**Background**
A chain of building markets wants a cordless pool floor cleaner to sell under its own label. Its customers own private pools with flat floors, have no spare socket near the water and clean once or twice a week. The chain reviews its suppliers every year, so bought parts should follow common standards and be available from more than one source. We make small household and garden appliances. Our own shop moulds, machines, assembles and tests, and outside firms supply castings, pressings, extrusions, rubber, springs, textiles, electronics, surface treatment and packaging.

**Goals**
- Clean floors of up to 100 m² unattended, and pass over at least three quarters of the floor on one charge.
- Run for 80 minutes at 11.1 V nominal and 28 W.
- Find its own way back from walls.
- Hold at least 1.5 litres of leaves and sand, weighing up to 20 N wet, and retain grains of 0.2 mm.
- Let the owner empty and rinse it by hand, without tools.

**Constraints**
- Volume: 30,000 a year.
- Size: at most 500 × 350 × 220 mm over everything. Mass: at most 4.5 kg dry.
- Depth: down to 3 m, protection class IP68.
- Environment: chlorinated water of up to 32 °C, sand, and sunlight at the poolside.
- Lifting: it is hauled out full of water, with 150 N on the lifting point, by hand or with a pole hook bent from 12 mm rod.
- Charging: it takes our own 12.6 V wall charger. The plug measures 19 × 10 mm, has two cut corners as a key and side barbs, and takes two 3 mm pins 10 mm apart.
- Safety: no charging contact may carry voltage in the water, and the cleaner must stop when it leaves the water.

## Design

**1. What 80 minutes must cover**
A suction mouth 120 mm wide needs 100 / 0.12 = 833 m of travel for 100 m², or 10.4 m/min with no overlap. I aim for 12 m/min. The 80 minutes take 28 W × 1.33 h = 37 Wh, which a three-cell 4 Ah lithium-polymer pack would hold. The cleaner has one of 6 Ah, or 67 Wh, because three quarters of the largest floor take it about two hours. The loads are 150 N on the handle, 20 N of debris and 0.3 bar on anything dry.

**2. The pump's outflow also drives the cleaner**
Geared wheels would need about 1.15 N × 62.5 mm = 72 N mm at 31 rpm. From a 3,200 rpm motor that is a reduction of about 100:1, running in sandy water, or a second motor with its own shaft seal. The pump must discharge its water anyway. At 64 l/min through a 42 × 18 mm throat the water leaves at 1.4 m/s and carries only ½ × 1.07 kg/s × 1.4² = 1 W, so geared wheels would save little. The jet points 31° upward. It pushes with 1.07 × 1.4 × cos 31° = 1.3 N before losses, I count on 1.15 N, and it also presses the wheels down. Four 125 mm wheels run free on 8 mm stainless axles, in plain bores that the water lubricates.

**3. Reversing without a second actuator**
Two pumps, or a servo valve, would add another sealed drive. Instead an acetal sleeve with one 160° window stands round the impeller. When the motor reverses, the swirl turns the sleeve 180° to the other duct. I estimate 0.02 N m of swirl against 0.005 N m of friction. The impeller's six vanes are straight and radial, so it pumps alike both ways. A hinged flap covers each nozzle and opens with the jet. An accelerometer feels the wall and starts the reversal.

**4. Not driving back along the same track**
An axle fixed at an angle would retrace its own arc. The front axle therefore turns on a post 45 mm off its middle. The wheels stand 179 and 89 mm from that post, so their unequal drag moments throw the axle over at each reversal. A sprung pin drops into one of three slots, for −4, 0 or 4°, and each slot allows ±1° of swing. At 5° the turning radius is 320 / tan 5° = 3.7 m. More angle would need longer arches: the far wheel moves 179 × sin 5° = 15.6 mm and keeps about 2 mm of room.

**5. Lifting sand and keeping it**
Two mouths of 120 × 15 mm take the 64 l/min at 0.3 m/s. Their lips stand 6 mm over the floor, and a TPE scraper ends 0.5 mm above it. Silicone flaps close the mouths when the suction stops. The chamber is 180 × 236 × 45 mm inside, or about 1.8 litres after the mouths are taken off. A 150 micron polyester mesh closes its top. If the mesh clogs, 0.07 bar presses it up with 250 N. Posts in the hood back every crossing of the frame's bars, because a bar spanning 163 mm unaided would carry 0.38 N/mm × 163² / 8 = 1,270 N mm, or about 130 MPa.

**6. One small dry box**
Sealing the whole body would put a long gasket in the joint that the owner opens for every rinse. A separate core holds the motor, battery and boards behind a 450 mm gasket, which is squeezed by a fifth under twelve screws. The owner never opens it. The lid is clear polycarbonate, so the lamps show through. As a clamped plate of 83 × 130 × 2.5 mm it sees about 16 MPa at 0.3 bar and bends about 1 mm. It still stays 13 mm off the motor, because the battery pack, 39 mm thick, sets the height of the core.

**7. The one turning shaft through the wall**
A brushed 545 motor drives the impeller directly. The impeller needs 0.045 N m and the seals an estimated 0.006, against 0.055 rated. Two lip seals with grease between them sit in a turned aluminium carrier, whose bore also centres the motor. The shaft is stainless and hardened to at least 55 HRC where the lips run, because sand there would wear a soft one. Of the 28 W, 0.055 N m × 335 rad/s = 18 W reach the shaft. The rest is heat, most of which passes through two pads and the carrier into the pump's water.

**8. Opening by hand, lifting by the tail**
Shell and tub part at axle height, so the wheel arches are widest at the joint and release from both moulds. Two latches hook under ledges of the tub and snap over a bead. The hanging weight bears up to 10.5 mm inside the hinge, so it pulls a latch's foot outward with at most 75 × 10.5 / 93 = 8.5 N. The bead holds an estimated 13 N or more. At 75 N each, the latch toe sees about 12 MPa, even if only its tip bears. The handle is a ribbed channel with a 21 × 15 mm grip. At 150 N it sees about 27 MPa, and each of its four screws pulls with about 100 N. Shell, tub, handle and latches are ASA, which stands sunlight. Two steel bars of 226 g lie low in the tub and the core sits high, so that the cleaner sinks upright.

**9. Charging and stopping**
The socket is part of the core's lid, and the slider covers it when the cleaner is on. Two back-to-back switches keep the pins dead unless a charger is present and the pack is at 0 to 45 °C. Two electrodes detect water, and the drive stops when they are dry. A magnet in the slider works a Hall switch through the lid, so no switch shaft crosses the wall. Three battery leads, two motor leads and ten leads to the light board all stay inside the core. The ten have a loop that lets the lid be laid aside.

**Making**
- Plastic pieces: injection moulded, which 30,000 a year justifies. They get draft, even walls and slides only where side holes, barbs or recesses need them.
- Filter frame: moulded over its cut mesh.
- Silicone seals and drain flaps: pressed. Inlet flaps, meshes and the battery pad: die cut.
- Axles and seal carrier: turned. Motor plate: stamped. Setting and contact pins: cold headed. Ballast: sawn and plated. Pin spring: coiled. Boards: etched and populated.
- Bought: motor, battery pack, DIN 3760 seals, O-rings, magnet, heat pads, bung, desiccant, and standard screws, nuts, pins, washers and clips.

**Assembly and service**
1. Fit window, slider and top frame to the centre cover, then cover, handle and latches to the shell.
2. Fit the seals in their carrier and the carrier in the core, then motor, battery, boards, gasket and lid. Test for leaks at 0.3 bar through the port and press in the bung.
3. Add the impeller, then the pump base with diverter and cover. Screw the unit under the shell and snap in the nozzles.
4. Fit the tub with ballast, flaps, scraper, bumper, axle carrier, axles, wheels and filter.
5. Join the halves with both latches open, then shut them.

The owner opens two latches, lifts off the top and takes out the filter. To change the battery, a workshop removes the pump unit, the lid and the battery cradle, and repeats the leak test.

**Check against the brief**
- Three quarters of 100 m²: to be tested in a pool of that size. In 80 minutes I expect about 60 % of a 14 × 7 m floor, and more in small pools. This is the price of steering without a motor. If the passes fall at random, three quarters takes ln 0.25 / ln 0.4 = 1.51 times the travel, or 121 minutes and about 57 of the pack's 67 Wh, which only just suffices. Once the pack has aged below 85 % of its capacity it misses this, so before release the pack must grow or the mouths must widen. A 4 Ah pack would run flat after 95 minutes, at about 66 %. The larger one, with the taller core and cover that it needs, costs about 0.2 kg and 13 mm of height. The taller core displaces about 0.15 litre more, so the cleaner sinks no worse for it.
- 80 minutes at 11.1 V and 28 W: met on energy, 37 of 67 Wh. Pump torque leaves only 7 % in hand, so speed and current are to be tested.
- Return from walls: to be tested. I estimate 7 to 12 N mm to throw the axle, against 3 of friction.
- Debris: met, about 1.8 litres. 20 N spread over the tub's floor gives about 1 MPa.
- 0.2 mm grains: to be tested. The 150 micron mesh stops them, but the seal round it and the flaps in the mouths must hold them too.
- Emptying without tools: met, with an estimated 13 to 19 N to open a latch.
- Size: met, 448 × 307 × 204 mm, or 460 mm long at full steering.
- Mass: met by estimate, 3.9 kg.
- 3 m and IP68: to be tested. Every core gets the leak test.
- Warm water, chlorine, sand and sun: to be tested. I expect the motor to run about 20 K over the water. The hardening that saves the motor's shaft from the sand may cost it some resistance to chlorine, and narrows the choice of makers. The seal carrier's bare aluminium would pit in chlorinated water and must be hard anodised, and the PP wheels and hub caps and the PC window need a UV stabiliser; neither is in the model yet.
- 150 N lift: to be tested. Handle and latch toes hold on paper, at 27 and 12 MPa against a yield of about 45 MPa for ASA, but the shell's screw seats and the latch mounts are not worked out, and must be before release.
- 12 mm hook: met, with about 18 mm under the grip at its tightest.
- Lifting by hand: not shown. Fingers get the same 18 mm, or about 21 mm in the scallops, which is tight at 150 N. The handle must stand higher unless a trial with large hands proves the room.
- Charger plug: to be tested. The socket leaves 0.2 mm all round at its mouth and 0.2 − 0.09 = 0.11 mm at the bottom. With 0.1 mm at the mouth, its draft would take up nearly all the play there.
- Dead contacts and stop out of water: provided in the circuit, to be tested.
- Standard bought parts: met for seals, rings and fasteners. A second source for the battery pack, and for a motor with this tapped and hardened 5 mm shaft, must still be agreed.
- 30,000 a year: met by the chosen processes.

One more weak spot: the nozzle flaps are barely heavier than water, so their closing is to be tested.

design.py (build123d, millimetres) builds the pieces and their assembly, and ends with product, the parts list, where each made piece names the folder of its shop programs. Its other words: bodies: what moves as one, the first standing still; joins: how the copies of a body hold; joints: a tree, each at 0 in the pose drawn; after: joints that move first; holds_by: the pair that keeps a setting, or hand, or load; stops: copies that meet at the end of a range; followers: pushed along until they touch; rolls: how it runs on the floor; springs: their two ends; cables: drawn only; order: each copy with the way it comes from, and how far; show: about six seconds of the product at work; comes_out: pulls right out; along: threaded on before the wire is fixed; limbs: a latch, tab or flap that bends as part of its piece; carries: the load of its use; yearly: how many are made in a year; spec: the ratings, loads, sizes and flows of such a product; drives: what moves each axis. Part 1 of 3:

FILE: design.py
"""Cordless pool floor cleaner on four free wheels, driven by a reversing water jet.

x runs across, y from nose to tail, z up; the origin lies on the floor, midway between the axles.
Pieces that occur once in the body share that origin.
"""
import functools
import math

from build123d import *


# Mouldings
WALL, THIN, DRAFT, FINE_DRAFT, PLAY, LEAD_IN = 2.5, 2, 1, 0.6, 0.3, 0.5
FAR = 300

# Thread-forming screws: diameter, pilot hole, clearance hole, boss
TINY, SMALL, LARGE = (2.2, 1.75, 2.5, 5), (2.9, 2.3, 3.2, 6.5), (3.5, 2.8, 3.9, 7.5)
PILOT, CLEAR, BOSS = 1, 2, 3

# Running gear
WHEEL_R, RIM_R, WHEEL_W, WHEEL_X, HALF_BASE = 62.5, 60.5, 30, 134, 160
SPOKES, TREADS, TREAD_DEPTH, FRONT_SPIN, REAR_SPIN = 5, 15, 1, 18, -16
HUB_R, HUB_TOP, HUB_FLOOR, CAP_R, CAP_LEG_R, CAP_LEG_W = 15.5, 17.5, 9, 13, 11.8, 6
AXLE_D, AXLE_L, AXLE_THREAD = 8, 286.6, (4, 0.7, 9, 12.5)  # an M4 in each end: pitch, depth of thread and of hole
WELL, FRONT_ARCH, REAR_ARCH, ARCH_SPREAD, HOOD_END = 112.5, 68.5, 66, 23, 175
ARCH_LIP = (3, 150.3, 147)  # round the rear arch: its width, and its face at the parting and at the crown
WELL_ENDS, WELL_OPENING, WELL_RIB = (-76, 88), 50, 1.5
WELL_SPLAY, SPLAY_Y = 1, -240  # the front wells deepen toward the rear, so that a steered rim stays more than 2 clear
TOWER, TOWER_X, TOWER_Z = (9, 15, 1), 105.5, (65.5, 70)  # hollow towers in which the rear axle bears over 13
# The front axle swivels off its middle, so that the wheels' drag throws it over at each reversal, and the way back is a new one
SWIVEL_X, SWING, SETTINGS = -45, 1, (-4, 0, 4)  # it swings so many degrees to each side of the setting
CARRIER_W, CARRIER_Z, CARRIER_GAP, POST_D, POST_Z = 20, (46, 58), 1.5, 8.5, (40, 52)
PIN_AT, PIN_D, PIN_Z, PIN_LIFT, PIN_PLATE, BARREL_TOP = (96, 16), 5, (31, 66), 5, 35.5, 63.5
PIN_TIP = (3, 36, 38)  # its diameter, and the cone up to the shank
PIN_SEAT = CARRIER_Z[0] - PIN_LIFT  # top of the spring's washer
PIN_SLEEVE = (14, 10.4, PIN_SEAT - 0.9)  # outside, bore and lower end of the sleeve in which that washer guides the pin
CARRIER_EARS, EAR_T = (60, WELL - 0.15), 3  # the inner ears hang the nose on the steel axle
PIN_GROOVE = (4, PIN_SEAT - 1.75, PIN_SEAT - 1)  # for a DIN 6799 clip
SPRING, SPRING_FREE = (7.2, 0.6, 17), 22  # outside, wire, fitted length; free length

# Body
PARTING, FLOOR, DECK, DECK_FALL = WHEEL_R, 12, 153, 1 / 40


def deck(y):
    """Height of the flat deck, which falls toward the tail."""
    return DECK - y * DECK_FALL


# Character lines, station by station from nose to tail: valley, ridge, shoulder, top of the side, foot of the side
SHELL_LINES = [
    ((62, -208, 55), (80, -218, 55), (100, -218, 55), (124, -216, 55), (128, -200, 55)),
    ((62, -207, 78), (80, -217, 84), (100, -217, 84), (123, -214, 82), (129, -196, 55)),
    ((61, -198, 93), (79, -214, 101), (100, -214, 101), (122, -210, 98), (130, -192, 55)),
    ((60, -189, 108), (79, -208, 118), (100, -207, 117), (122, -203, 113), (131, -187, 55)),
    ((59, -177, 128), (78, -194, 139), (98, -193, 138), (125, -190, 133), (133, -180, 55)),
    ((57, -155, 148), (77, -168, 154), (96, -168, 153), (135, -164, 143), (140, -164, 55)),
    ((56, -134, deck(-134)), (76, -135, 158), (95, -135, 157), (135, -130, 145), (140, -130, 55)),
    ((58, -112, deck(-112)), (77, -108, deck(-108)), (95, -102, 155), (135, -100, 142), (140, -100, 55)),
    ((66, -76, deck(-76)), (80, -72, deck(-72)), (95, -72, 153), (134, -68, 133), (140, -62, 55)),
    ((68, -56, deck(-56)), (82, -56, deck(-56)), (95, -56, 152), (135, -54, 115), (140, -50, 55)),
    ((68, -44, deck(-44)), (83, -44, deck(-44)), (95, -44, 151), (109, -43, 143), (115, -37, 55)),
    ((68, -30, deck(-30)), (83, -30, deck(-30)), (96, -30, 150), (109, -30, 143), (115, -30, 55)),
    ((68, 24, deck(24)), (86, 24, deck(24)), (98, 24, 150), (109, 24, 143), (115, 24, 55)),
    ((68, 48, deck(48)), (88, 48, deck(48)), (100, 48, 150), (109, 54, 143), (115, 42, 55)),
    ((68, 95, deck(95)), (91, 95, deck(95)), (108, 95, 148), (126, 94, 141), (134, 70, 55)),
    ((68, 128, deck(128)), (94, 128, deck(128)), (122, 128, 143), (146, 122, 134), (152, 90, 55)),
    ((66, 156, deck(156)), (94, 156, deck(156)), (122, 152, 143), (146, 150, 135), (152, 120, 55)),
    ((62, 169, deck(169)), (93, 172, deck(172)), (122, 176, 141), (146, 178, 135), (151, 160, 55)),
    ((59, 177, 128), (82, 194, 136), (110, 194, 133), (141, 192, 126), (149, 176, 55)),
    ((60, 189, 108), (79, 208, 118), (104, 207, 117), (134, 203, 113), (143, 187, 55)),
    ((61, 198, 93), (79, 214, 101), (100, 214, 101), (130, 210, 98), (139, 192, 55)),
    ((62, 207, 78), (80, 217, 84), (100, 217, 84), (127, 214, 82), (135, 196, 55)),
    ((62, 208, 55), (80, 218, 55), (100, 218, 55), (126, 216, 55), (131, 200, 55))]
SHELL_BLENDS = [(0.06, 0.6), (0.14, 0.14), (0.4, 0.25), (0.12, 0.03)]
TUB_SIDES = [(140, -164, -164), (140, -100, -100), (140, -68, -62), (140, -56, -50), (115, -42, -37), (115, -30, -30),
             (115, 24, 24), (115, 44, 42), (134, 72, 70), (152, 92, 90), (152, 120, 120), (151, 164, 164)]
TUB_LINES = [
    ((62, -208, 70), (80, -218, 70), (100, -218, 70), (124, -216, 70), (128, -200, 70)),
    ((62, -207, 42), (80, -217, 38), (100, -217, 38), (123, -214, 38), (130, -192, 70)),
    ((62, -194, FLOOR), (80, -197, FLOOR), (100, -197, FLOOR), (125, -195, FLOOR), (133, -180, 70)),
    *[((62, low, FLOOR), (80, low, FLOOR), (96, low, FLOOR), (x - 3, low, FLOOR), (x, top, 70)) for x, low, top in TUB_SIDES],
    ((62, 194, FLOOR), (80, 197, FLOOR), (100, 197, FLOOR), (136, 195, FLOOR), (144, 182, 70)),
    ((62, 207, 42), (80, 217, 38), (100, 217, 38), (128, 214, 38), (136, 194, 70)),
    ((62, 208, 70), (80, 218, 70), (100, 218, 70), (126, 216, 70), (131, 200, 70))]
TUB_BLENDS = [(0.06, 0.6), (0.14, 0.14), (0.5, 0.5), (0.3, 0.08)]
COVER_LINES = [
    ((22, -123, 145), (29, -123, 145), (36, -122, 145), (43, -116, 145)),
    ((22, -118, 176), (28, -118, 177), (33, -117, 177), (46, -112, 145)),
    ((22, -115, 182), (28, -115, 183), (33, -114, 183), (50, -107, 145)),
    ((28, -102, 182), (36, -104, 185), (42, -104, 185), (54, -101, 145)),
    ((39, -82, 185), (48, -83, 188), (54, -85, 188), (63, -85, 145)),
    ((47, -45, 192), (57, -46, 196), (63, -48, 195), (73, -48, 145)),
    ((54, 0, 196), (64, 0, 200), (70, 0, 199), (79, 0, 145)),
    ((58, 48, 197), (68, 48, 202), (74, 48, 201), (83, 48, 145)),
    ((61, 88, 190), (71, 88, 196), (77, 88, 195), (85, 88, 145)),
    ((63, 118, 178), (73, 118, 182), (79, 118, 181), (87, 116, 145)),
    ((64, 140, 168), (74, 141, 170), (81, 140, 169), (88, 129, 145)),
    ((64, 145, 145), (74, 146, 145), (83, 145, 145), (88, 138, 145))]
COVER_BLENDS = [(0.06, 0.5), (0.5, 0.5), (0.5, 0.12)]
SCOOP, SCOOP_FLOOR = [(90, -147), (124, -178), (160, -178), (160, -48), (90, -25)], 145.5
VENTS, VENT_LOW, VENT_HIGH = [(-143, -120), (-117, -73), (-70, -33)], (148.5, 146.5), (152, 148.5)
GRILLE_BAYS, GRILLE_PITCH, GRILLE_TOP = 7, 21, 46
BUMPER_Z, BUMPER_SIZE, BUMPER_Y, BUMPER_SCREW_X = 50.5, (40, 22), (-208, -223), 11
BUMPER_SEAT, BUMPER_POST = -219.5, -216.5
COVER_SCREWS = [(x * s, y) for x, y in ((26, -92), (56, 110)) for s in (1, -1)]
SPRUE_PEG = (0, -64, 159)

# Nozzles
NOZZLE_AT, NOZZLE_TILT = (-192.75, 101.75), math.degrees(math.atan(3 / 5))
NOZZLE_FLANGE, NOZZLE_SPIGOT, NOZZLE_MOUTH, NOZZLE_THROAT = (62, 57, 36), (51, 27), (47, 23.6), (42, 18)
NOZZLE_DEPTH, FLAP_SEAT, FLAP_HINGE, FLAP_KNUCKLE, FLAP_PIN, FLAP_OPEN = 6, -3.9, (9.3, -1.4), 2.2, (2, 10), 85
BARB_W, BARB_H, SNAP_GAP = 14, 0.6, 0.2  # on the spigot's long sides, which spring; the gap lets a barb click

# Latches
LATCH_AT, LATCH_W, LATCH_R, STUB_D, LATCH_OPEN = (106, 111), 58, 5.7, 4.4, 60
GRIP_W, GRIP_Z, GRIP_FLOOR, GRIP_RIBS = 42, (29, 44), 3, (21, 24, 27)  # the finger recess in its foot: its ribbed floor ends at a window
FINGER_ROOM = 53  # top of the tub's pocket behind that window
NOTCH_TOP, PANEL_TOP, STRIPE_W, STRIPES = 117.5, 140, 53, [(121.5, 127), (131.5, 137)]
NICHE, LEDGE_Z, CATCH_X = [(112, 66), (111, 42), (103, 18), (94.5, 18), (94, 9)], 18, 100
CATCH = [(-1.8, 0), (-0.3, -0.7), (0, -0.7), (1.5, 0)]  # flanks of 25 degrees: a pull of 13 to 19 N opens the latch
LATCH_ARM, ARM_PITCH, LATCH_ROOT = (12, 6.8, 4), 7, 4.2  # the four arms that stop it, and its wall there: for 30 N at its foot
# As the latch opens, a cam on its back clicks past a leaf of the mount, which then holds it up against its weight of 8 N mm
STUB_END, CAM, CAM_ANGLE, CAM_W = 34, (11.5, 1), 158, 3  # the cam's reach and the radius of its tip
LEAF_X, LEAF_Z, LEAF_END, LEAF_NOSE = (90.1, 93.1), (103.3, 109.3), -3, (96.6, 105.7)
MOUNT_SCREWS, MOUNT_Z = [(85, 13), (85, -13)], 130.5

# Handle
HANDLE_Y, HANDLE_LEAN, HANDLE_SPAN, HANDLE_H, HANDLE_LEG, HANDLE_GRIP, HANDLE_T = 154, 20, 174, 43, 24, 21, 15
SCALLOPS, SCALLOP_PITCH, SCALLOP_R, SCALLOP_DEPTH = 5, 25, 22, 3
HANDLE_SCREWS, HANDLE_BOSS, HANDLE_SEAT = (69.5, -69.5, 79.5, -79.5), 2.5, -5

# Top frame, window and slider
SEAT_Z, FRAME_W, FRAME_Y, FRAME_TOP = 191.5, 44, (-37, 67), (196.5, 198.5, 197.5)
WINDOW_W, WINDOW_Y, WINDOW_T, OPENING_W, OPENING_Y = 30, (-27, 65), 2.5, 26, (-22, 47)
NUB, NUB_X = (4, 5, 1), 9.5  # two nubs in the front corners of the opening
SLIDER_Y, SLIDER_T, SLIDER_TRAVEL, RIDGE_L, RIDGE_Z, RIDGE_BEVEL, MAGNET = (36, 64), 1.9, 15, 11, 204, 3.5, (8, 6)
DETENT_Y, DETENT_ARM, DETENT_H, TRACK_PLAY = 57.5, (1.7, 1), 0.85, 0.35  # two tapered spring arms click into the track with about 4 N
SHOULDER_L = 4  # stiff guides behind the arms keep the slider square in its track
# Charging socket, under the slider: a shroud round two pins, whose cut corners key the plug of the maker's own 12.6 V charger
SOCKET, SOCKET_Y, SOCKET_TOP, SOCKET_WALL, SOCKET_KEY = (19, 10), 29, 193.6, 1.5, 2.5
SOCKET_CATCH, SOCKET_DRAIN = (4, 186.5, 190.5), 1.6  # windows into which the plug's barbs snap, and slits that drain it
AIR_VENT = (20, 3, 1.4, (0, OPENING_Y[0] + 2))  # lets the air out from under the cover, so that the electrodes get wet
FRAME_SCREWS = [(x, y) for y in (2, 54) for x in (18.6, -18.6)]
FRAME_POCKETS = [(-31, -1.5, 3.2), (5.5, 50.5, 4.4), (57, 62, 4)]  # from, to, depth

# Debris chamber and filter
CHAMBER, CHAMBER_TOP, HOOD_RIM, MESH_T, FILTER_CELLS = (184, 240, 15), 57, 63, 0.3, (3, 4)
FILTER_WALL, FILTER_Z, FILTER_TONGUE, FILTER_BAR = (-10.5, -8), (-6, 5), (-6, 0.8), 2.4  # from the chamber's outside, and from the mesh
# Half of the seal's section: its jaws pinch the frame's tongue by 0.15 each, and the rims of chamber and hood press its two lips by 0.9 each
FILTER_LIP = [(-4.4, 0), (-4.2, 0.6), (-0.6, 2.8), (-1.2, 3.9), (-4.6, 1.9), (-7.9, 1.9), (-7.9, 0.65), (-6, 0.65)]
FILTER_SEATS = ((-70, 0, 70), (-45, 45))  # ribs along the chamber's sides and across its ends
FILTER_PLAY = 0.5  # under the posts of the hood, which bear the suction on a blinded mesh
MOUTH, MOUTH_Y, MOUTH_LIP, MOUTH_TOP = (120, 15), 40, 6, 24  # 0.3 m/s in the mouths and 0.34 under their lips, which moves sand
INLET_FLAP, INLET_SCREW_Y, INLET_PITCH, INLET_OPEN = (130, 34, 1.5), 23, 52, 70
CLAMP_SLEEVE = (5.2, 1.2)  # the clamp stands on these, and squeezes the flap by a fifth
DRAIN_Y, DRAIN_FLAP, DRAIN_STUDS, STUD_D = 94, (64, 30, 1.2), [(-20, -10), (20, -10)], 3
DRAIN_SLOTS_Y, DRAIN_MESH = DRAIN_Y + 4, (60, 22, 4)
SCRAPER, SCRAPER_STUDS = (172, 10, 11.5), [(x, 0) for x in (-75, -25, 25, 75)]  # 0.5 over the floor: it sweeps grit, but does not brake the jet
BALLAST, BALLAST_Y, DRAIN_PITCH, WEEP_HOLES = (120, 20, 12), 137, 11, [(20, 163), (101, 62)]
BALLAST_POCKET, POCKET_H, WELD_RIDGE = (BALLAST[0] + 5, BALLAST[1] + 5, 2.6), BALLAST[2] + PLAY, 0.4
TIE_Y, GUIDE_Y, GUIDE_H = 96, 204.6, 6  # ribs that lead the shell on
GUIDE_X = (46, 30)  # at nose and tail; the shell has gussets at its tail that land on the nose's guides if it is put on back to front
TUB_SPRUE = (0, 12, MOUTH_LIP)

# Pump: at 3200 rpm it takes 0.045 N m, its seals 0.006, and moves 64 l/min; the jet pushes with 1.15 N, for about 12 m/min
PUMP_Y, PUMP_FLOOR, PUMP_ROOF, PUMP_R, EYE_D, DUCT_W, DUCT_MOUTH, ROOF_HOLE = -20, 78, 101.5, 35.4, 24, 44, 20, 47
IMPELLER_D, IMPELLER_Z, VANES, DIVERTER_R, LUG_ANGLE = 26.5, (89.5, 99.5), 6, 34.2, 10
WINDOW_ANGLE = 160  # the diverter opens one duct before it has shut the other
BALANCE_HOLES = (10, 24.5, 4)  # in its floor, so that no pressure holds it down: diameter, radius, number
EYE_TOP, SPIGOT_D, SAND_GAP, DUCT_GAP = IMPELLER_Z[0] - 1, EYE_D + 2 * THIN, 0.6, 0.5
DUCT_SCREWS = [(x, y) for y in (-160, -72, 34, 160) for x in (28.5, -28.5)]

# Dry core
CORE_SIZE, CORE_Y, CORE_Z, RIM, GASKET_D = (94, 141, 14), 17.5, (104, 136, 185), 4.5, 3
CORE_SCREWS = [*[(x, y) for y in (-32, 1, 34, 67) for x in (55, -55)], *[(x, y) for y in (-61, 96) for x in (20, -20)]]
CORE_MOUNTS = [(x, y) for y in (-50, 85) for x in (60, -60)]
SEAL, SEAL_Z, MOTOR, MOTOR_Z, MOTOR_PILOT, MOTOR_PCD = (5, 15, 6), 100.2, (36, 50), 115.5, 13, 25
# The seal carrier is a plug in the core's floor. Its bore holds two seals, with grease between them, and the motor's pilot;
# its wet face gives the motor's heat to the water in the pump.
PLUG_D, PLUG_TOP, PLUG_FLANGE, PLUG_NECK, PLUG_NOSE = 42, 108.5, (48, 2.2), 18, 15
PLUG_RING, PLUG_GROOVE, PLATE_HOLE = (39, 2), (103.2, 105.9), PLUG_NOSE + 0.5
SHAFT_D, SHAFT_FLAT, SHAFT_END, ARMATURE, TAB_X, TAB_Z = 5, 2, 90, (22, 8, 38), 14, 167.5
PLATE, MOTOR_HOLE, PLATE_SCREWS = (82, 36, 2), 3.4, [(x, y) for y in (-12, 12) for x in (36, -36)]
HEAT_PAD, HEAT_PAD_X = (11, 24, 3.2), 15  # between plate and carrier, squeezed by an eighth: the can stays 20 K over the water
PORT, PORT_D = (30, 62), 10  # for the leak test; its bung is pressed in afterwards, and blows out at about 0.7 bar if a cell gasses
BATTERY, BATTERY_Y, BATTERY_LEAD_X, CRADLE_Z, PAD_T = (76, 60, 39), 40, -12, (115, 151.5), 6
CRADLE_SCREWS = [(x, y) for y in (2.5, 77.5) for x in (29, -29)]
BOARD_T, BOARD_CORNER = 1.6, 3
MAIN_BOARD, MAIN_AT, MAIN_HOLES = (74, 56), (0, 40, 159), [(x, y) for y in (-23, 23) for x in (32, -32)]
LIGHT_BOARD, LIGHT_AT, LIGHT_HOLES = (76, 42), (0, 23, 174.4), [(22, -15), (-22, -15)]
CONTACT_D, CONTACT_Z, CONTACT_COLLAR, CONTACTS = 3, (170.4, 193), (6.5, 1.5), [(x, SOCKET_Y) for x in (5, -5, 33, -33)]
CONTACT_THREAD, CONTACT_BOSS = (0.5, 177), 8.5  # M3: its pitch and its end
CONTACT_CORD, CONTACT_GLAND = 1.5, (5.3, 2.1)  # the gland squeezes the O-ring by 0.35
HALL_LEAD = 5  # the Hall switch lies so far beyond the end of the magnet's travel: 5.9 mT on, 0.7 mT off
BATTERY_PLUG, MOTOR_PLUG, LINK_PLUG, LIGHT_PLUG = (BATTERY_LEAD_X, 19), (-21, -13), (13, 22), (0, 14.5)  # on their boards

# Worked out from the sizes above
NOZZLE = Plane((0, *NOZZLE_AT), x_dir=(1, 0, 0), z_dir=Vector(0, -1, 0).rotate(Axis.X, -NOZZLE_TILT))
HANDLE = Plane((0, HANDLE_Y, deck(HANDLE_Y)), x_dir=(1, 0, 0), z_dir=Vector(0, -1, 0).rotate(Axis.X, -HANDLE_LEAN))
ENDS = [Rot(0, 0, 0), Rot(0, 0, 180)]  # nose and tail, or right and left
CORE_FLOOR, TUB_FLOOR, WINDOW_TOP = CORE_Z[0] + WALL, FLOOR + WALL, SEAT_Z + WINDOW_T
MAGNET_Y, PUMP = SLIDER_Y[0] + RIDGE_L / 2, (0, PUMP_Y)
SWIVEL, POST = SETTINGS[-1] + SWING, (SWIVEL_X, -HALF_BASE)
SPLAY = Pos(WELL, SPLAY_Y) * Rot(0, 0, WELL_SPLAY) * Pos(-WELL, -SPLAY_Y)
FILTER_Z0, COLLAR_Z, PAD_Z = (CHAMBER_TOP + HOOD_RIM) / 2, CORE_Z[2] - CONTACT_COLLAR[1], PLUG_TOP + PLUG_FLANGE[1]
TRACK_FRONT, TRACK_TOP = SLIDER_Y[0] - SLIDER_TRAVEL - 0.1, WINDOW_TOP + SLIDER_T + TRACK_PLAY
SLIDER_SIDE, DETENT_ROOT = (WINDOW_W - PLAY) / 2, SLIDER_Y[0] + RIDGE_L + 0.2


def tan(angle):
    return math.tan(math.radians(angle))


def polar(radius, angle):
    return radius * math.cos(math.radians(angle)), radius * math.sin(math.radians(angle))


def waist(z):
    """Outside of the shell's flat flank at height z."""
    top, foot = SHELL_LINES[11][3:]
    return foot[0] + (top[0] - foot[0]) * (z - foot[2]) / (top[2] - foot[2])


# ---------------------------------------------------------------- sketches and features

def rectangle(x, y):
    return outline([(x[0], y[0]), (x[1], y[0]), (x[1], y[1]), (x[0], y[1])])


def oblong(width, length, radius, at=(0, 0), grow=0.0):
    with BuildSketch() as sketch:
        with Locations(at):
            RectangleRounded(width + 2 * grow, length + 2 * grow, radius + grow)
    return sketch.face()


def outline(points, radius=0.0):
    """A polygon that faces +Z. A third number in a point rounds that corner; radius rounds the others."""
    flat = [p[:2] for p in points]
    turning = sum(a[0] * b[1] - a[1] * b[0] for a, b in zip(flat, flat[1:] + flat[:1]))
    face = Face(Wire.make_polygon(flat if turning > 0 else flat[::-1]))
    for point in points:
        if r := point[2] if len(point) > 2 else radius:
            face = face.fillet_2d(r, [face.vertices().sort_by_distance(point[:2])[0]])
    return face


def box(x, y, z):
    return Solid.make_box(abs(x[1] - x[0]), abs(y[1] - y[0]), abs(z[1] - z[0]), Plane((min(x), min(y), min(z))))


def drafted(face, wide, narrow, draft=DRAFT):
    """The face at height wide, extruded to height narrow and shrinking by the draft on its way."""
    rise = (0, 0, abs(narrow - wide))
    solid = Solid.extrude(face, rise)
    if draft:
        solid = solid.draft([side for side in solid.faces() if abs(side.normal_at().Z) < 0.5], Plane.XY, draft)
    return Pos(0, 0, wide) * (solid if narrow > wide else solid.mirror(Plane.XY))


def pegs(points, diameter, wide, narrow, draft=FINE_DRAFT):
    """Round bosses or core pins, of that diameter at height wide."""
    length, planes = abs(narrow - wide), [Plane((*p[:2], wide), z_dir=(0, 0, narrow - wide)) for p in points]
    if not draft:
        return [Solid.make_cylinder(diameter / 2, length, plane) for plane in planes]
    return [Solid.make_cone(diameter / 2, diameter / 2 - length * tan(draft), length, plane) for plane in planes]


def holes(points, diameter, start, end):
    return pegs(points, diameter, start, end, 0)


def pilots(points, screw, mouth, end):
    """Drafted holes for thread-forming screws."""
    return pegs(points, screw[PILOT] + 0.1, mouth, end)


def lead_in(point, diameter, mouth, way):
    """A chamfer on a bore that goes up (way 1) or down (way -1) from its mouth."""
    return Solid.make_cone(diameter / 2 + LEAD_IN, diameter / 2 - LEAD_IN, 2 * LEAD_IN, Plane((*point, mouth), z_dir=(0, 0, way)))


def fence(size, root, top, thickness=THIN, at=(0, 0), draft=FINE_DRAFT):
    """A closed rib, size outside and thickness at its top."""
    spread = abs(top - root) * tan(draft)
    return drafted(oblong(*size, at, spread), root, top, draft) - drafted(oblong(*size, at, -thickness), top, root, draft)


def along_x(points, start, end):
    """A profile in y and z, extruded."""
    return Solid.extrude(Plane.YZ.offset(start) * outline(points), (end - start, 0, 0))


def along_y(points, start, end):
    """A profile in x and z, extruded."""
    return Solid.extrude(Plane.XZ.offset(-start) * outline(points), (0, end - start, 0))


def turned(points):
    """A profile in r and z, revolved."""
    return Solid.revolve(Plane.XZ * outline(points), 360, Axis.Z)


def sector(radius, start, end):
    tip = [polar(radius, a) for a in (start, (start + end) / 2, end)]
    return Face(Wire([Edge.make_line((0, 0), tip[0]), Edge.make_three_point_arc(*tip), Edge.make_line(tip[2], (0, 0))]))


def both_sides(*solids):
    return [*solids, *(solid.mirror(Plane.YZ) for solid in solids)]


def both_ends(*solids):
    return [end * solid for end in ENDS for solid in solids]


def cut(solids):
    add(solids, mode=Mode.SUBTRACT)


# ---------------------------------------------------------------- sculpted skins

def spans(points, blends):
    """Bezier poles of a polyline whose corners are blended over the given parts of their two legs."""
    out, start = [], points[0]
    for before, corner, after, (back, on) in zip(points, points[1:], points[2:], blends):
        enter, leave = corner + (before - corner) * back, corner + (after - corner) * on
        if (enter - start).length > 1e-6:
            out.append([start, enter])
        out.append([enter, corner, leave])
        start = leave
    return out + [[start, points[-1]]] * ((points[-1] - start).length > 1e-6)


def inset(lines, depth):
    """The character lines moved depth into the body. The middle panel keeps its even wall, and the rim its height."""
    net = [[Vector(0, *row[0][1:]), *map(Vector, row)] for row in lines]
    up = 1 if net[1][0].Z > net[0][0].Z else -1
    facets = {(i, j): (net[i][j + 1] - net[i + 1][j]).cross(net[i + 1][j + 1] - net[i][j]).normalized() * up
              for i in range(len(net) - 1) for j in range(len(net[0]) - 1)}

    def moved(i, j):
        near = ((i - 1, j - 1), (i, j - 1), (i - 1, j), (i, j))[:2 if j == 1 else 4]
        normals = [facets[k] for k in near if k in facets]
        way = sum(normals, Vector())
        if net[i][j].Z == net[0][0].Z:
            way = Vector(way.X, way.Y, 0)
        return net[i][j] - way * (depth * len(normals) / sum(way.dot(n) for n in normals))

    return [[moved(i, j) for j in range(1, len(row))] for i, row in enumerate(net)]


def skin(lines, blends, depth=0.0):
    """The smooth, symmetric body that is lofted over the character lines, depth under its outside."""
    across = [(on, back) for back, on in blends[::-1]] + blends
    along = [(1, 0.5), *[(0.5, 0.5)] * (len(lines) - 4), (0.5, 1)]
    sections = [spans([Vector(-p.X, p.Y, p.Z) for p in row[::-1]] + row, across) for row in inset(lines, depth)]
    strips = [[spans(line, along) for line in zip(*strip)] for strip in zip(*sections)]
    patches = [Face.make_bezier_surface(list(poles)) for strip in strips for poles in zip(*strip)]
    rim = [Edge.make_bezier(*poles) for poles in (*sections[0], *sections[-1], *strips[0][0], *strips[-1][-1])]
    return Solid(Shell([*patches, Face(Wire(rim))]))


def below(z):
    return box((-FAR, FAR), (-FAR, FAR), (z - FAR, z))


def above(z):
    return below(z + FAR)


def under_deck(lift=0.0):
    return along_x([(-FAR, 0), (FAR, 0), (FAR, deck(FAR) + lift), (-FAR, deck(-FAR) + lift)], -FAR, FAR)


@functools.cache
def arches():
    """Room for the wheels; the front arch is longer, for the swivel."""
    with BuildSketch(Plane.YZ) as side:
        with Locations((-HALF_BASE, PARTING)):
            SlotCenterToCenter(ARCH_SPREAD, 2 * FRONT_ARCH)
        with Locations((HALF_BASE, PARTING)):
            Circle(REAR_ARCH)
        Polygon((HOOD_END - 2, PARTING), (HOOD_END + 70, PARTING), (HOOD_END + 70, DECK + 20), (HOOD_END + 1, DECK + 20), align=None)
    lean = WELL + 120 * tan(FINE_DRAFT)
    outboard = along_y([(WELL, PARTING), (lean, PARTING + 120), (FAR, PARTING + 120), (FAR, PARTING - 120), (lean, PARTING - 120)], -FAR, FAR)
    return both_sides(*((Solid.extrude(face, (FAR / 1.5, 0, 0)) & (SPLAY * outboard if face.center().Y < 0 else outboard)).solid()
                        for face in side.sketch.faces()))


def arch_lips(end):
    """The flat rims of the rear arches, from the parting to height end."""
    width, widest, crown = ARCH_LIP
    face = crown if end > PARTING else widest - (PARTING - end) * tan(FINE_DRAFT)
    disc = Solid.make_cylinder(REAR_ARCH + width, FAR, Plane((0, HALF_BASE, PARTING), z_dir=(1, 0, 0)))
    return both_sides((disc & along_y([(WHEEL_X, PARTING), (widest, PARTING), (face, end), (WHEEL_X, end)], 0, HOOD_END + 5)).solid())


def well_walls(root, thickness):
    """The walls behind the wheels, from the parting to height root."""
    spread = abs(root - PARTING) * tan(FINE_DRAFT)
    x = (WELL - thickness - spread, WELL + spread)
    front, rear = (drafted(rectangle(x, y), root, PARTING, FINE_DRAFT) for y in ((-FAR, WELL_ENDS[0]), (WELL_ENDS[1], FAR)))
    return [SPLAY * front, rear]


def scoops(depth=0.0):
    """The dents in the front wings, grown by depth."""
    rise, lean = 20, 8
    top = Face(outline(SCOOP).outer_wire().offset_2d(rise * tan(lean) + depth, Kind.INTERSECTION))
    return both_sides(drafted(top, SCOOP_FLOOR + rise, SCOOP_FLOOR - depth, lean))


def vents(reach):
    def height(ends, y):
        return ends[0] + (ends[1] - ends[0]) * (y - VENTS[0][0]) / (VENTS[-1][1] - VENTS[0][0])
    return [along_x([(a, height(VENT_LOW, a)), (b, height(VENT_LOW, b)), (b, height(VENT_HIGH, b)), (a, height(VENT_HIGH, a))], SCOOP[0][0] - 4.5,
                    reach)
            for a, b in VENTS]


def flank(low, high, inner, outer, width, draft=0.0):
    """A slab that lies along the shell's flank, from inner to outer beyond its outside; with draft it widens downward."""
    slab = along_y([(waist(low) + inner, low), (waist(low) + outer, low), (waist(high) + outer, high), (waist(high) + inner, high)], -FAR, FAR)
    foot = width / 2 + (high - low) * tan(draft)
    return (slab & along_x([(-foot, low), (foot, low), (width / 2, high), (-width / 2, high)], -FAR, 2 * FAR)).solid()


def latch_notch():
    return flank(PARTING - 1, NOTCH_TOP, -5, 5, LATCH_W + 2 * PLAY, FINE_DRAFT)


def nozzle_window(reach):
    return NOZZLE * drafted(oblong(*NOZZLE_SPIGOT, 3, grow=0.15), reach, -WALL - 0.5, 0)


def grille(depth):
    """The sunk strip under the nose, as the room that it takes from a body that lies depth under the tub's outside."""
    profile = [(-FAR, 0), (-FAR, GRILLE_TOP + depth), (-HALF_BASE - 10, GRILLE_TOP + depth), (-HALF_BASE - 10, 0)]
    half = GRILLE_PITCH * GRILLE_BAYS / 2 + depth
    plan = rectangle((-half, half), (-FAR, -HALF_BASE))
    floor = [(-203, GRILLE_TOP + 10), (-202, 37, 24), (-189, FLOOR + 0.5, 10), (-182, FLOOR - 3), (-150, FLOOR - 3), (-150, GRILLE_TOP + 10)]
    kept = Solid.extrude(Plane.YZ.offset(-FAR) * outline([(y + depth, z + depth, *r) for y, z, *r in floor]), (2 * FAR, 0, 0))
    return (along_x(profile, -FAR, FAR) & drafted(plan, 0, PARTING)) - kept


def niches(depth=0.0):
    """The recesses in the tub's sides that take the latches, grown by depth."""
    profile = outline([*NICHE, (130, NICHE[-1][1]), (130, NICHE[0][1])])
    if depth:
        profile = Face(profile.outer_wire().offset_2d(depth, Kind.INTERSECTION))
    half = LATCH_W / 2 + PLAY + depth
    foot = half + 65 * tan(FINE_DRAFT)
    sides = along_x([(-foot, 5), (foot, 5), (half, 70), (-half, 70)], 0, FAR)
    return both_sides((Solid.extrude(Plane.XZ.offset(-50) * profile, (0, -100, 0)) & sides).solid())


def core_plan(grow=0.0):
    return oblong(*CORE_SIZE, (0, CORE_Y), grow)


def finger_rooms(wall=0.0):
    """The pockets behind the latches' windows, which reach in to the chamber's wall; or with a wall their outside."""
    half, floor, low = GRIP_W / 2 + THIN + 1, CHAMBER[0] / 2 + 0.5, LEDGE_Z + WALL
    if wall:
        return both_sides(drafted(rectangle((floor - 1, WELL + 5), (-half - wall, half + wall)), LEDGE_Z + 1, FINGER_ROOM + wall, FINE_DRAFT))
    return both_sides(Plane.YZ * drafted(oblong(2 * half, FINGER_ROOM - low, 1, (0, (low + FINGER_ROOM) / 2), -0.1), WELL + 1, floor, FINE_DRAFT))


def swivelled(angle):
    """The front axle's place when it has swivelled so far."""
    return Pos(POST) * Rot(0, 0, angle) * Pos(-SWIVEL_X, 0)


def pin_slots():
    """The setting pin drops into one of these, and the axle swings as far as that lets it."""
    slots = [[(swivelled(setting + side * SWING) * Pos(PIN_AT)).position for side in (-1, 0, 1)] for setting in SETTINGS]
    with BuildSketch() as plan:
        for points in slots:
            SlotArc(Edge.make_three_point_arc(*points), PIN_TIP[0] + PLAY)
    return [drafted(face, PIN_PLATE - 4, PIN_PLATE + 1, 0) for face in plan.faces()]


# ---------------------------------------------------------------- outer pieces

def cover_seat(screw):
    return deck(screw[1]) - WALL - 0.7


def handle_screws():
    """Their heads, under the deck; they run up the handle's legs."""
    return [HANDLE.location * Pos(x, HANDLE_SEAT, HANDLE_BOSS) * Rot(90, 0, 0) for x in HANDLE_SCREWS]


def make_shell():
    ribs = [wall - Solid.make_cylinder(WELL_OPENING, FAR, Plane.YZ.shift_origin((0, y, PARTING)))
            for wall, y in zip(well_walls(DECK + 5, WELL_RIB), (-HALF_BASE, HALF_BASE))]
    mounts = [(x * s, y) for x, y in MOUNT_SCREWS for s in (1, -1)]
    feet = [tuple(place.position)[:2] for place in handle_screws()]
    slope = HANDLE * box((-FAR, FAR), (HANDLE_SEAT - 20, HANDLE_SEAT), (-20, 20))
    key = drafted(rectangle((GUIDE_X[0] - 1, GUIDE_X[0] + 1), (GUIDE_Y - 5, FAR)), PARTING + 30, PARTING, FINE_DRAFT)
    with BuildPart() as room:  # the inside, with its ribs, bosses and screw seats
        add(skin(SHELL_LINES, SHELL_BLENDS, WALL))
        cut(scoops(WALL))
        cut([*both_sides(*ribs, key),
             *pegs(CORE_MOUNTS, LARGE[BOSS] + 0.4, DECK + 5, CORE_Z[1]),
             *pegs(mounts, SMALL[BOSS] + 0.4, DECK + 5, MOUNT_Z),
             *(pegs([p], 9, cover_seat(p) + 2, cover_seat(p))[0] for p in COVER_SCREWS),
             *(seat - slope for seat in pegs(feet, 8.4, deck(HANDLE_Y), DECK - 14))])
    with BuildPart() as shell:
        add(skin(SHELL_LINES, SHELL_BLENDS))
        cut([below(PARTING), *scoops()])
        add(arch_lips(PARTING + REAR_ARCH + 4))
        cut(room.part)
        cut(arches())
        add(pegs([SPRUE_PEG], 4.2, deck(SPRUE_PEG[1]) - 1, SPRUE_PEG[2]))
        panel = flank(NOTCH_TOP - 1, PANEL_TOP, -0.5, 5, LATCH_W + 2 * PLAY)
        slots = [flank(low, high, -4, 5, STRIPE_W) for low, high in STRIPES]
        cut([*both_ends(nozzle_window(1)),
             *both_sides(latch_notch(), panel, *slots, *vents(SCOOP[0][0] + 2)),
             drafted(core_plan(-1), DECK + 5, DECK - 8, 0),  # the core's lid rises through the deck
             *holes(COVER_SCREWS, SMALL[CLEAR], DECK - 10, DECK + 10),
             *(drafted(oblong(LARGE[CLEAR], 5.4, 1.9, (x, y + 0.8)), DECK - 14, DECK, FINE_DRAFT) for x, y in feet),
             *pilots(CORE_MOUNTS, LARGE, CORE_Z[1], CORE_Z[1] + 12),
             *pilots(mounts, SMALL, MOUNT_Z, MOUNT_Z + 17)])
    return shell.part


def tub_guides():
    """Ribs that stand above the rim and lead the shell on, at the sides and at both ends."""
    side, tip = WELL - WELL_RIB - PLAY, PARTING + GUIDE_H

    def bevel(face):
        return [(face, PARTING), (face, tip - 3), (face - 1.5, tip), (FAR, tip), (FAR, PARTING)]

    across = drafted(rectangle((side - 7, WELL - 0.5), (TIE_Y - 1.5, TIE_Y + 1.5)), FLOOR, tip, FINE_DRAFT) - along_y(bevel(side), 0, FAR)
    nose, tail = (drafted(rectangle((x - 1.5, x + 1.5), (GUIDE_Y - 5, GUIDE_Y + 2.5)), FLOOR, tip, FINE_DRAFT) - along_x(bevel(GUIDE_Y), 0, FAR)
                  for x in GUIDE_X)
    return both_sides(across, SPLAY * across.mirror(Plane.XZ), nose.mirror(Plane.XZ), tail)


def swivel_notches():
    """The carrier's way through the well walls; their flanks stop the swivel."""
    def flanks(x):
        half = abs(x - SWIVEL_X) * tan(SWIVEL) + CARRIER_W / 2 / math.cos(math.radians(SWIVEL)) + 0.2
        return [(x, -HALF_BASE - half), (x, -HALF_BASE + half)]

    return [drafted(outline(flanks(side * (WELL - 7)) + flanks(side * (WELL + 3))[::-1]), PARTING, CARRIER_Z[0] - CARRIER_GAP, FINE_DRAFT)
            for side in (1, -1)]


def axle_ear():
    """Carries the well wall up the face of a tower."""
    profile = [(HALF_BASE - 14, PARTING), (HALF_BASE + 14, PARTING), (HALF_BASE + 11, TOWER_Z[1], 2), (HALF_BASE - 11, TOWER_Z[1], 2)]
    return (along_x(profile, 0, FAR) & drafted(rectangle((WELL - THIN, WELL), (0, FAR)), PARTING, PARTING + 10, FINE_DRAFT)).solid()


def floor_holes():
    """Drain slots, weep holes, and the holes for the studs of drain flaps and scraper."""
    through = (FLOOR - 1, TUB_FLOOR + 1)
    slots = [drafted(oblong(7, 14, 3, (DRAIN_PITCH * k, DRAIN_SLOTS_Y)), *through, 0) for k in range(-2, 3)]
    flap_studs = holes(shifted(DRAIN_STUDS, (0, DRAIN_Y)), STUD_D + 0.2, *through)
    return [*both_ends(*slots, *flap_studs, *both_sides(*holes(WEEP_HOLES, 8, *through))), *holes(SCRAPER_STUDS, STUD_D + 0.2, *through)]


def make_tub():
    guides = tub_guides()
    ribs = [drafted(oblong(3.6, 60, 1, (GRILLE_PITCH * (k - GRILLE_BAYS / 2), -HALF_BASE - 35)), PARTING, 0, FINE_DRAFT)
            for k in range(1, GRILLE_BAYS)]
    tie = drafted(rectangle((CHAMBER[0] / 2 - 1, WELL - 5), (TIE_Y - 1.3, TIE_Y + 1.3)), FLOOR, CHAMBER_TOP - 3, FINE_DRAFT)
    collar = drafted(oblong(*MOUTH, 4, (0, MOUTH_Y), THIN + 0.1), TUB_FLOOR - 1, MOUTH_TOP, FINE_DRAFT)
    pocket = fence(BALLAST_POCKET, TUB_FLOOR - 1, TUB_FLOOR + POCKET_H, at=(0, BALLAST_Y))
    sill = drafted(oblong(2 * INLET_PITCH, THIN, 0.5, (0, INLET_SCREW_Y)), TUB_FLOOR - 1, MOUTH_TOP, FINE_DRAFT)
    lip = drafted(oblong(*MOUTH, 4, (0, MOUTH_Y), THIN), FLOOR + 1, MOUTH_LIP, 3)
    catch = along_y(shifted(CATCH, (CATCH_X, LEDGE_Z)), -9, 9)
    with BuildPart() as room:
        add(skin(TUB_LINES, TUB_BLENDS, WALL))
        cut([grille(WALL), *niches(WALL)])
        cut(finger_rooms(WALL))
        cut([*both_sides(*well_walls(FLOOR, THIN)), fence(CHAMBER, FLOOR, CHAMBER_TOP), *both_ends(*both_sides(tie)), *guides])
    with BuildPart() as tub:
        add(skin(TUB_LINES, TUB_BLENDS))
        cut([above(PARTING), grille(0).cut(*ribs), *niches()])
        add(arch_lips(FLOOR + 2))
        cut(room.part)
        cut(arches())
        add([*both_ends(collar, lip, pocket, sill), *filter_seats(), *pegs([TUB_SPRUE], 4.6, FLOOR + 1, TUB_SPRUE[2]),
             *pegs(inlet_screws(), SMALL[BOSS], TUB_FLOOR - 1, MOUTH_TOP),
             *floor_hollows(WALL),
             *pegs([POST], POST_D, POST_Z[0] - 1, POST_Z[1] + PLAY),
             *((guide & above(PARTING)).solid() for guide in guides),
             *bumper_posts(SMALL[BOSS], BUMPER_Y[0] + 3.5, FINE_DRAFT),
             *both_sides(axle_ear(), catch)])
        cut([*mouths(), *floor_hollows(), *floor_holes(), *swivel_notches(), *pin_slots(), *finger_rooms(),
             *pilots(inlet_screws(), SMALL, MOUTH_TOP, TUB_FLOOR),
             *pilots([POST], LARGE, POST_Z[1] + 1, POST_Z[0] - 5),
             *bumper_posts(SMALL[PILOT], BUMPER_Y[0] + 1, 0),
             Solid.make_cylinder(AXLE_D / 2 + 0.1, 2 * FAR, Plane((-FAR, HALF_BASE, PARTING), z_dir=(1, 0, 0)))])
    return tub.part


def mouths(grow=0.0):
    return both_ends(drafted(oblong(*MOUTH, 4, (0, MOUTH_Y), grow), MOUTH_TOP + 1, MOUTH_LIP - 1, FINE_DRAFT))


def floor_hollows(grow=0.0):
    """The swivel post, the pin plate and the rear axle's towers from below, or grown by their wall from above."""
    plate = swivelled(0) * Pos(PIN_AT) * Rot(0, 0, math.degrees(math.atan2(PIN_AT[1], PIN_AT[0] - SWIVEL_X)))
    low = FLOOR + (1 if grow else -1)
    return [*pegs([POST], 14 + 2 * grow, low, POST_Z[0] - WALL + grow, 3),
            plate * drafted(oblong(10, 34, 4, grow=grow), low, PIN_PLATE - WALL + grow, 3),
            *both_sides(drafted(oblong(*TOWER, (TOWER_X, HALF_BASE), grow), low, TOWER_Z[grow > 0], FINE_DRAFT))]


def filter_ribs(root, end, inner):
    """Ribs on the inside of the chamber or the hood, that reach in to inner from the chamber's outside."""
    (x, y), (sides, ends) = (size / 2 for size in CHAMBER[:2]), FILTER_SEATS
    half = 0.6 + abs(end - root) * tan(FINE_DRAFT)
    plans = [*(rectangle((x + inner, x - 1), (at - half, at + half)) for at in sides),
             *(rectangle((at - half, at + half), (y + inner, y - 1)) for at in ends)]
    return both_ends(*(drafted(plan, root, end, FINE_DRAFT) for plan in plans))


def filter_seats():
    """The filter stands on these, and their steps lead it in."""
    seat = FILTER_Z0 + FILTER_Z[0]
    way_in = drafted(oblong(*CHAMBER, grow=FILTER_WALL[1] + 1.2), CHAMBER_TOP, seat, 15)
    return [rib - way_in for rib in filter_ribs(TUB_FLOOR - 1, CHAMBER_TOP - 0.8, FILTER_WALL[0] - 1)]


def bumper_posts(diameter, root, draft):
    return [Pos(0, 0, BUMPER_Z) * Rot(90, 0, 0) * post for post in pegs(bumper_screws(), diameter, -root, -BUMPER_POST, draft)]


def bumper_screws():
    return [(BUMPER_SCREW_X, 0), (-BUMPER_SCREW_X, 0)]


def inlet_screws():
    return [(k * INLET_PITCH, y) for y in (INLET_SCREW_Y, -INLET_SCREW_Y) for k in (-1, 0, 1)]


def frame_plan(grow=0.0):
    return oblong(FRAME_W, FRAME_Y[1] - FRAME_Y[0], 8, (0, sum(FRAME_Y) / 2), grow)


def socket_plan(grow=0.0):
    """The charger's plug, or grown the shroud round it."""
    x, y, key = SOCKET[0] / 2 + grow, SOCKET[1] / 2 + grow, SOCKET_KEY + grow * (2 - math.sqrt(2))
    return Pos(0, SOCKET_Y) * outline([(-x, y), (-x, key - y), (key - x, -y), (x - key, -y), (x, key - y), (x, y)], 0.5 + grow)


def make_centre_cover():
    end = SOCKET_Y + SOCKET[1] / 2 + SOCKET_WALL + 1.5
    with BuildPart() as room:
        add(skin(COVER_LINES, COVER_BLENDS, WALL))
        cut([drafted(frame_plan(WALL + 0.4), SEAT_Z + 10, SEAT_Z - THIN), *pegs(COVER_SCREWS, SMALL[BOSS] + 0.4, SEAT_Z, DECK - 10)])
    with BuildPart() as cover:
        add(skin(COVER_LINES, COVER_BLENDS))
        cut([under_deck(), drafted(frame_plan(0.4), SEAT_Z + 10, SEAT_Z)])
        cut(room.part)
        cut([*(pilots([p], SMALL, deck(p[1]) - 1, deck(p[1]) + depth)[0] for p, depth in zip(COVER_SCREWS, (26, 26, 29, 29))),
             *holes(FRAME_SCREWS, TINY[CLEAR], SEAT_Z - 3, SEAT_Z + 1),
             drafted(oblong(OPENING_W - 2, end - OPENING_Y[0], 2, (0, (OPENING_Y[0] + end) / 2)), SEAT_Z - 3, SEAT_Z + 1,
                     0)])  # lets light, air and the socket through
    return cover.part


def frame_crown(drop=0.0):
    """All that lies above the top frame's arched face."""
    y = (FRAME_Y[0] - 1, 30, FRAME_Y[1] + 1)
    with BuildSketch(Plane.YZ.offset(-FRAME_W)) as side:
        with BuildLine():
            arc = ThreePointArc(*((a, z - drop) for a, z in zip(y, FRAME_TOP)))
            Polyline(arc @ 1, (y[2], RIDGE_Z + 5), (y[0], RIDGE_Z + 5), arc @ 0)
        make_face()
    return Solid.extrude(side.sketch.face(), (2 * FRAME_W, 0, 0))


def detent(y, grow=0.0):
    """The round nose of a spring arm of the slider, with flanks of 45 degrees; or, grown, its notch in the track."""
    radius = 0.7
    half = DETENT_H + radius * (math.sqrt(2) - 1) + grow
    return outline([(SLIDER_SIDE - 0.5, y - half - 0.5), (SLIDER_SIDE + half, y, radius), (SLIDER_SIDE - 0.5, y + half + 0.5)])


def make_top_frame():
    seat = oblong(WINDOW_W, WINDOW_Y[1] - WINDOW_Y[0], 2, (0, sum(WINDOW_Y) / 2), 0.15)
    track = oblong(WINDOW_W, WINDOW_Y[1] - TRACK_FRONT, 1, (0, (WINDOW_Y[1] + TRACK_FRONT) / 2), 0.1)
    notches = [drafted(detent(DETENT_Y - travel, 0.15), SEAT_Z, TRACK_TOP, FINE_DRAFT) for travel in (0, SLIDER_TRAVEL)]
    opening = oblong(OPENING_W, OPENING_Y[1] - OPENING_Y[0], 2, (0, sum(OPENING_Y) / 2), 0.5)
    with BuildPart() as frame:
        add(drafted(frame_plan(), SEAT_Z, SEAT_Z + 9, 3))
        cut(frame_crown())
        fillet(frame.faces().sort_by(Axis.Z)[-1].edges(), 1.5)
        cut([drafted(seat, SEAT_Z, WINDOW_TOP + 0.05), drafted(track, SEAT_Z, TRACK_TOP), *both_sides(*notches)])
        cut(drafted(opening, RIDGE_Z, SEAT_Z, 2.5))
        add(both_sides(drafted(oblong(*NUB, (NUB_X, OPENING_Y[0])), WINDOW_TOP + 0.05, FRAME_TOP[0] + 0.5, 5)))
        cut(holes(FRAME_SCREWS, TINY[PILOT], SEAT_Z, SEAT_Z + 5.1))
        cut(drafted(oblong(WINDOW_W, 4.4, 1.4, (0, FRAME_Y[0] + 5)), SEAT_Z, SEAT_Z + 3))  # cored out from below
        for start, end, depth in FRAME_POCKETS:
            cut(both_sides(drafted(oblong(3, end - start, 1.4, (FRAME_SCREWS[0][0], (start + end) / 2)), SEAT_Z, SEAT_Z + depth)))
    return frame.part


def make_window():
    with BuildPart() as window:
        extrude(Pos(0, 0, SEAT_Z) * oblong(WINDOW_W, WINDOW_Y[1] - WINDOW_Y[0], 2, (0, sum(WINDOW_Y) / 2)), WINDOW_T)
        cut([drafted(socket_plan(SOCKET_WALL + 0.5), SEAT_Z, WINDOW_TOP, 0), drafted(oblong(*AIR_VENT), SEAT_Z, WINDOW_TOP, 0)])
    return window.part

def make_slider():
    """Forward is on: its magnet then works the Hall switch, and it covers the charging socket."""
    low, high, half = WINDOW_TOP + 0.1, WINDOW_TOP + 0.1 + SLIDER_T, OPENING_W / 2 - 0.4
    (root, tip), out, end = (SLIDER_SIDE - t for t in DETENT_ARM), SLIDER_SIDE + 1, SLIDER_Y[1] - SHOULDER_L
    slit = outline([(root - 1.2, DETENT_ROOT, 0.5), (root, DETENT_ROOT, 0.5), (tip, end - 1), (out, end - 1), (out, end), (root - 1.2, end, 0.5)])
    with BuildPart() as slider:
        extrude(Pos(0, 0, low) * oblong(2 * SLIDER_SIDE, SLIDER_Y[1] - SLIDER_Y[0], 1, (0, sum(SLIDER_Y) / 2)), SLIDER_T)
        add(drafted(oblong(2 * half, RIDGE_L, 2, (0, MAGNET_Y)), high, RIDGE_Z, 2))
        cut([along_x([(SLIDER_Y[0], RIDGE_Z - 4), (SLIDER_Y[0] + 2.5, RIDGE_Z + 0.5), (SLIDER_Y[0], RIDGE_Z + 0.5)], -FRAME_W, FRAME_W),
             *both_sides(along_y([(half, RIDGE_Z - RIDGE_BEVEL), (half, RIDGE_Z), (half - RIDGE_BEVEL, RIDGE_Z)], *SLIDER_Y))])
        add(both_sides(drafted(detent(DETENT_Y), low, high, 0)))  # spring arms
        cut(both_sides(drafted(slit, low, high, 0), drafted(oblong(5, 6.4, 1, (8, MAGNET_Y + 0.3)), low, RIDGE_Z - RIDGE_BEVEL)))
        cut([*pegs([(0, MAGNET_Y)], MAGNET[0] + 0.3, low, low + MAGNET[1] + 0.2), *pegs([(0, MAGNET_Y)], 5.8, low, RIDGE_Z - THIN, DRAFT)])
    return slider.part


def handle_bar(wall):
    """The handle's outside, or with a wall the room in its back."""
    half, inner, low = HANDLE_SPAN / 2 - wall, HANDLE_SPAN / 2 - HANDLE_LEG + wall, HANDLE_H - HANDLE_GRIP + wall
    dip, centre = SCALLOP_PITCH / 2, low - wall + SCALLOP_DEPTH - SCALLOP_R
    crest = 6 - wall  # radius between two scallops
    rise = centre + math.sqrt((SCALLOP_R + 6) ** 2 - dip ** 2)
    mids = [SCALLOP_PITCH * (k - (SCALLOPS - 1) / 2) for k in range(SCALLOPS)]
    touch = (SCALLOP_R + wall) / (SCALLOP_R + 6)
    with BuildPart() as bar:
        with BuildSketch() as plan:
            with BuildLine():
                FilletPolyline((-half, -20), (-half, HANDLE_H - wall), (half, HANDLE_H - wall), (half, -20), radius=36 - wall)
                for x in mids:
                    left = (x - dip * touch, centre + (rise - centre) * touch) if x > mids[0] else (x, centre + SCALLOP_R + wall)
                    right = (x + dip * touch, centre + (rise - centre) * touch) if x < mids[-1] else (x, centre + SCALLOP_R + wall)
                    RadiusArc(left, right, SCALLOP_R + wall)
                    if x < mids[-1]:
                        RadiusArc(right, (x + SCALLOP_PITCH - dip * touch, right[1]), -crest)
                for s in (1, -1):
                    bend = inner - mids[-1]
                    top = centre + SCALLOP_R + wall
                    RadiusArc((s * mids[-1], top), (s * inner, top - bend), s * bend)
                    Polyline((s * inner, top - bend), (s * inner, -20), (s * half, -20))
            make_face()
        add(drafted(plan.face(), -HANDLE_T / 2 - wall, HANDLE_T / 2 - wall, 1.5))
        fillet(bar.faces().sort_by(Axis.Z)[-1].edges().filter_by(lambda e: e.center().Y > -19), 5 - wall)
    return bar.part


def handle_pilots():
    return [Rot(-90, 0, 0) * hole for hole in pilots([(x, -HANDLE_BOSS) for x in HANDLE_SCREWS], LARGE, -2, 9)]


def make_handle():
    """Built flat: y runs up its legs, z out of its front."""
    local, front = HANDLE.location.inverse(), HANDLE_T / 2
    with BuildPart() as room:
        add(handle_bar(THIN))
        cut([*(drafted(oblong(1.6, 40, 0.5, (SCALLOP_PITCH * (k - SCALLOPS / 2), HANDLE_H - 10)), front, 1 - front, FINE_DRAFT)
               for k in range(1, SCALLOPS)),
             *(drafted(rectangle((x - 3.3, x + 3.3), (-8, 11)), front, HANDLE_BOSS - 3.4, FINE_DRAFT) for x in HANDLE_SCREWS)])
    with BuildPart() as handle:
        add(handle_bar(0))
        cut([room.part, local * under_deck()])
        cut(handle_pilots())
    return handle.part


def make_nozzle_frame():
    """z points out of the nose, y up its slope."""
    top, bottom, high = (size / 2 for size in NOZZLE_FLANGE)
    catch = -WALL - SNAP_GAP
    barb = [(-1, catch), (BARB_H, catch), (BARB_H, catch - 0.5), (-0.1, PLAY - NOZZLE_DEPTH), (-1, PLAY - NOZZLE_DEPTH)]
    with BuildPart() as frame:
        add(drafted(outline([(-bottom, -high), (bottom, -high), (top, high), (-top, high)], 7), 0, THIN, 5))
        fillet(frame.faces().sort_by(Axis.Z)[-1].edges(), 0.8)
        add(drafted(oblong(*NOZZLE_SPIGOT, 3), 0, -NOZZLE_DEPTH, FINE_DRAFT))
        add(both_ends(along_x(shifted(barb, (NOZZLE_SPIGOT[1] / 2, 0)), -BARB_W / 2, BARB_W / 2)))
        cut([drafted(oblong(*NOZZLE_MOUTH, 1), THIN, FLAP_SEAT, FINE_DRAFT), drafted(oblong(*NOZZLE_THROAT, 2), FLAP_SEAT, -NOZZLE_DEPTH, 0),
             Solid.make_cylinder(FLAP_PIN[0] / 2 + 0.12, 2 * top, Plane((-top, *FLAP_HINGE), z_dir=(1, 0, 0)))])
    return frame.part


def make_nozzle_flap():
    """A shallow tray in the frame's axes; its rim rests on the frame's seat."""
    (y, z), half, low = FLAP_HINGE, NOZZLE_MOUTH[0] / 2 - 0.4, -NOZZLE_MOUTH[1] / 2 + 1.2
    axis = Plane((-half, y, z), z_dir=(1, 0, 0))
    profile = [(y, z + FLAP_KNUCKLE), (y - 5, z + FLAP_KNUCKLE + 1, 20), (low, 4.4, 0.8), (low - 0.2, 3),
               (low, FLAP_SEAT), (y - 3, FLAP_SEAT), (y, z - FLAP_KNUCKLE)]
    with BuildPart() as flap:
        add([along_x(profile, -half, half), Solid.make_cylinder(FLAP_KNUCKLE, 2 * half, axis)])
        add(drafted(rectangle((-half, half), (low - 1, y + 4)), z, 6).fuse(box((-half, half), (low - 1, y + 4), (FLAP_SEAT, z))), mode=Mode.INTERSECT)
        cut((drafted(oblong(2 * half - 3.2, y - low - 3.6, 1, (0, (y + low) / 2 - 0.3)), FLAP_SEAT, 3)
             - along_x([(y, z + 0.4), (low, 2.5), (low, 5), (y, 5)], -half, half)).solid())
        add([along_x([(low + 1, 3), (low + 1, 4), (low - 1.2, 4), (low - 1.2, 3)], x - 0.8, x + 0.8) for x in range(-9, 10, 3)])  # finger grip
        cut(both_sides(Solid.make_cylinder(FLAP_PIN[0] / 2 + 0.06, FLAP_PIN[1] - 2, axis)))  # the shell's window shuts the pins in
    return flap.part


def latch_back():
    """The latch's inner face, in x and z from its hinge: level with the hinge, at the parting, at the knee and at the heel."""
    return [(LATCH_R - LATCH_ROOT, 0), *((x - LATCH_AT[0] + 0.2, z - LATCH_AT[1]) for x, z in NICHE[:2]),
            (NICHE[2][0] - LATCH_AT[0] + 0.3, LEDGE_Z - 0.1 - LATCH_AT[1])]


def latch_eye(low, high):
    """The opening in the latch's foot that takes the tub's catch."""
    return box((CATCH_X - 1.9 - LATCH_AT[0], CATCH_X + 1.7 - LATCH_AT[0]), (-9.4, 9.4), (low, high))


def latch_cam():
    """The finger on the latch's back that works the mount's leaf."""
    (x, z), tip = polar(CAM[0], CAM_ANGLE), CAM[1]
    finger = along_y([(0.5, z + tip + 0.25), (x, z + tip), (x, z), (x - 0.3 * tip, z - 0.95 * tip), (2.5, -1.5), (2.5, 3)], -CAM_W, CAM_W)
    finger += Solid.make_cylinder(tip, 2 * CAM_W, Plane((x, -CAM_W, z), z_dir=(0, 1, 0)))
    return (finger & Plane.YZ * drafted(rectangle((-CAM_W / 2, CAM_W / 2), (-10, 10)), LATCH_R, -CAM[0] - 2, FINE_DRAFT)).solid()


def latch_recess():
    """The finger recess in the latch's foot, and the window above its floor."""
    (back, sole), (sill, lintel) = latch_back()[3], (z - LATCH_AT[1] for z in GRIP_Z)
    room = Plane.YZ * drafted(rectangle((-GRIP_W / 2, GRIP_W / 2), (sole + 0.5, lintel)), back + 14, back - 1)
    return room - along_y([(back - 2, sole), (back + GRIP_FLOOR, sole), (back + GRIP_FLOOR, sill), (back - 2, sill + 0.1)], -FAR, FAR)
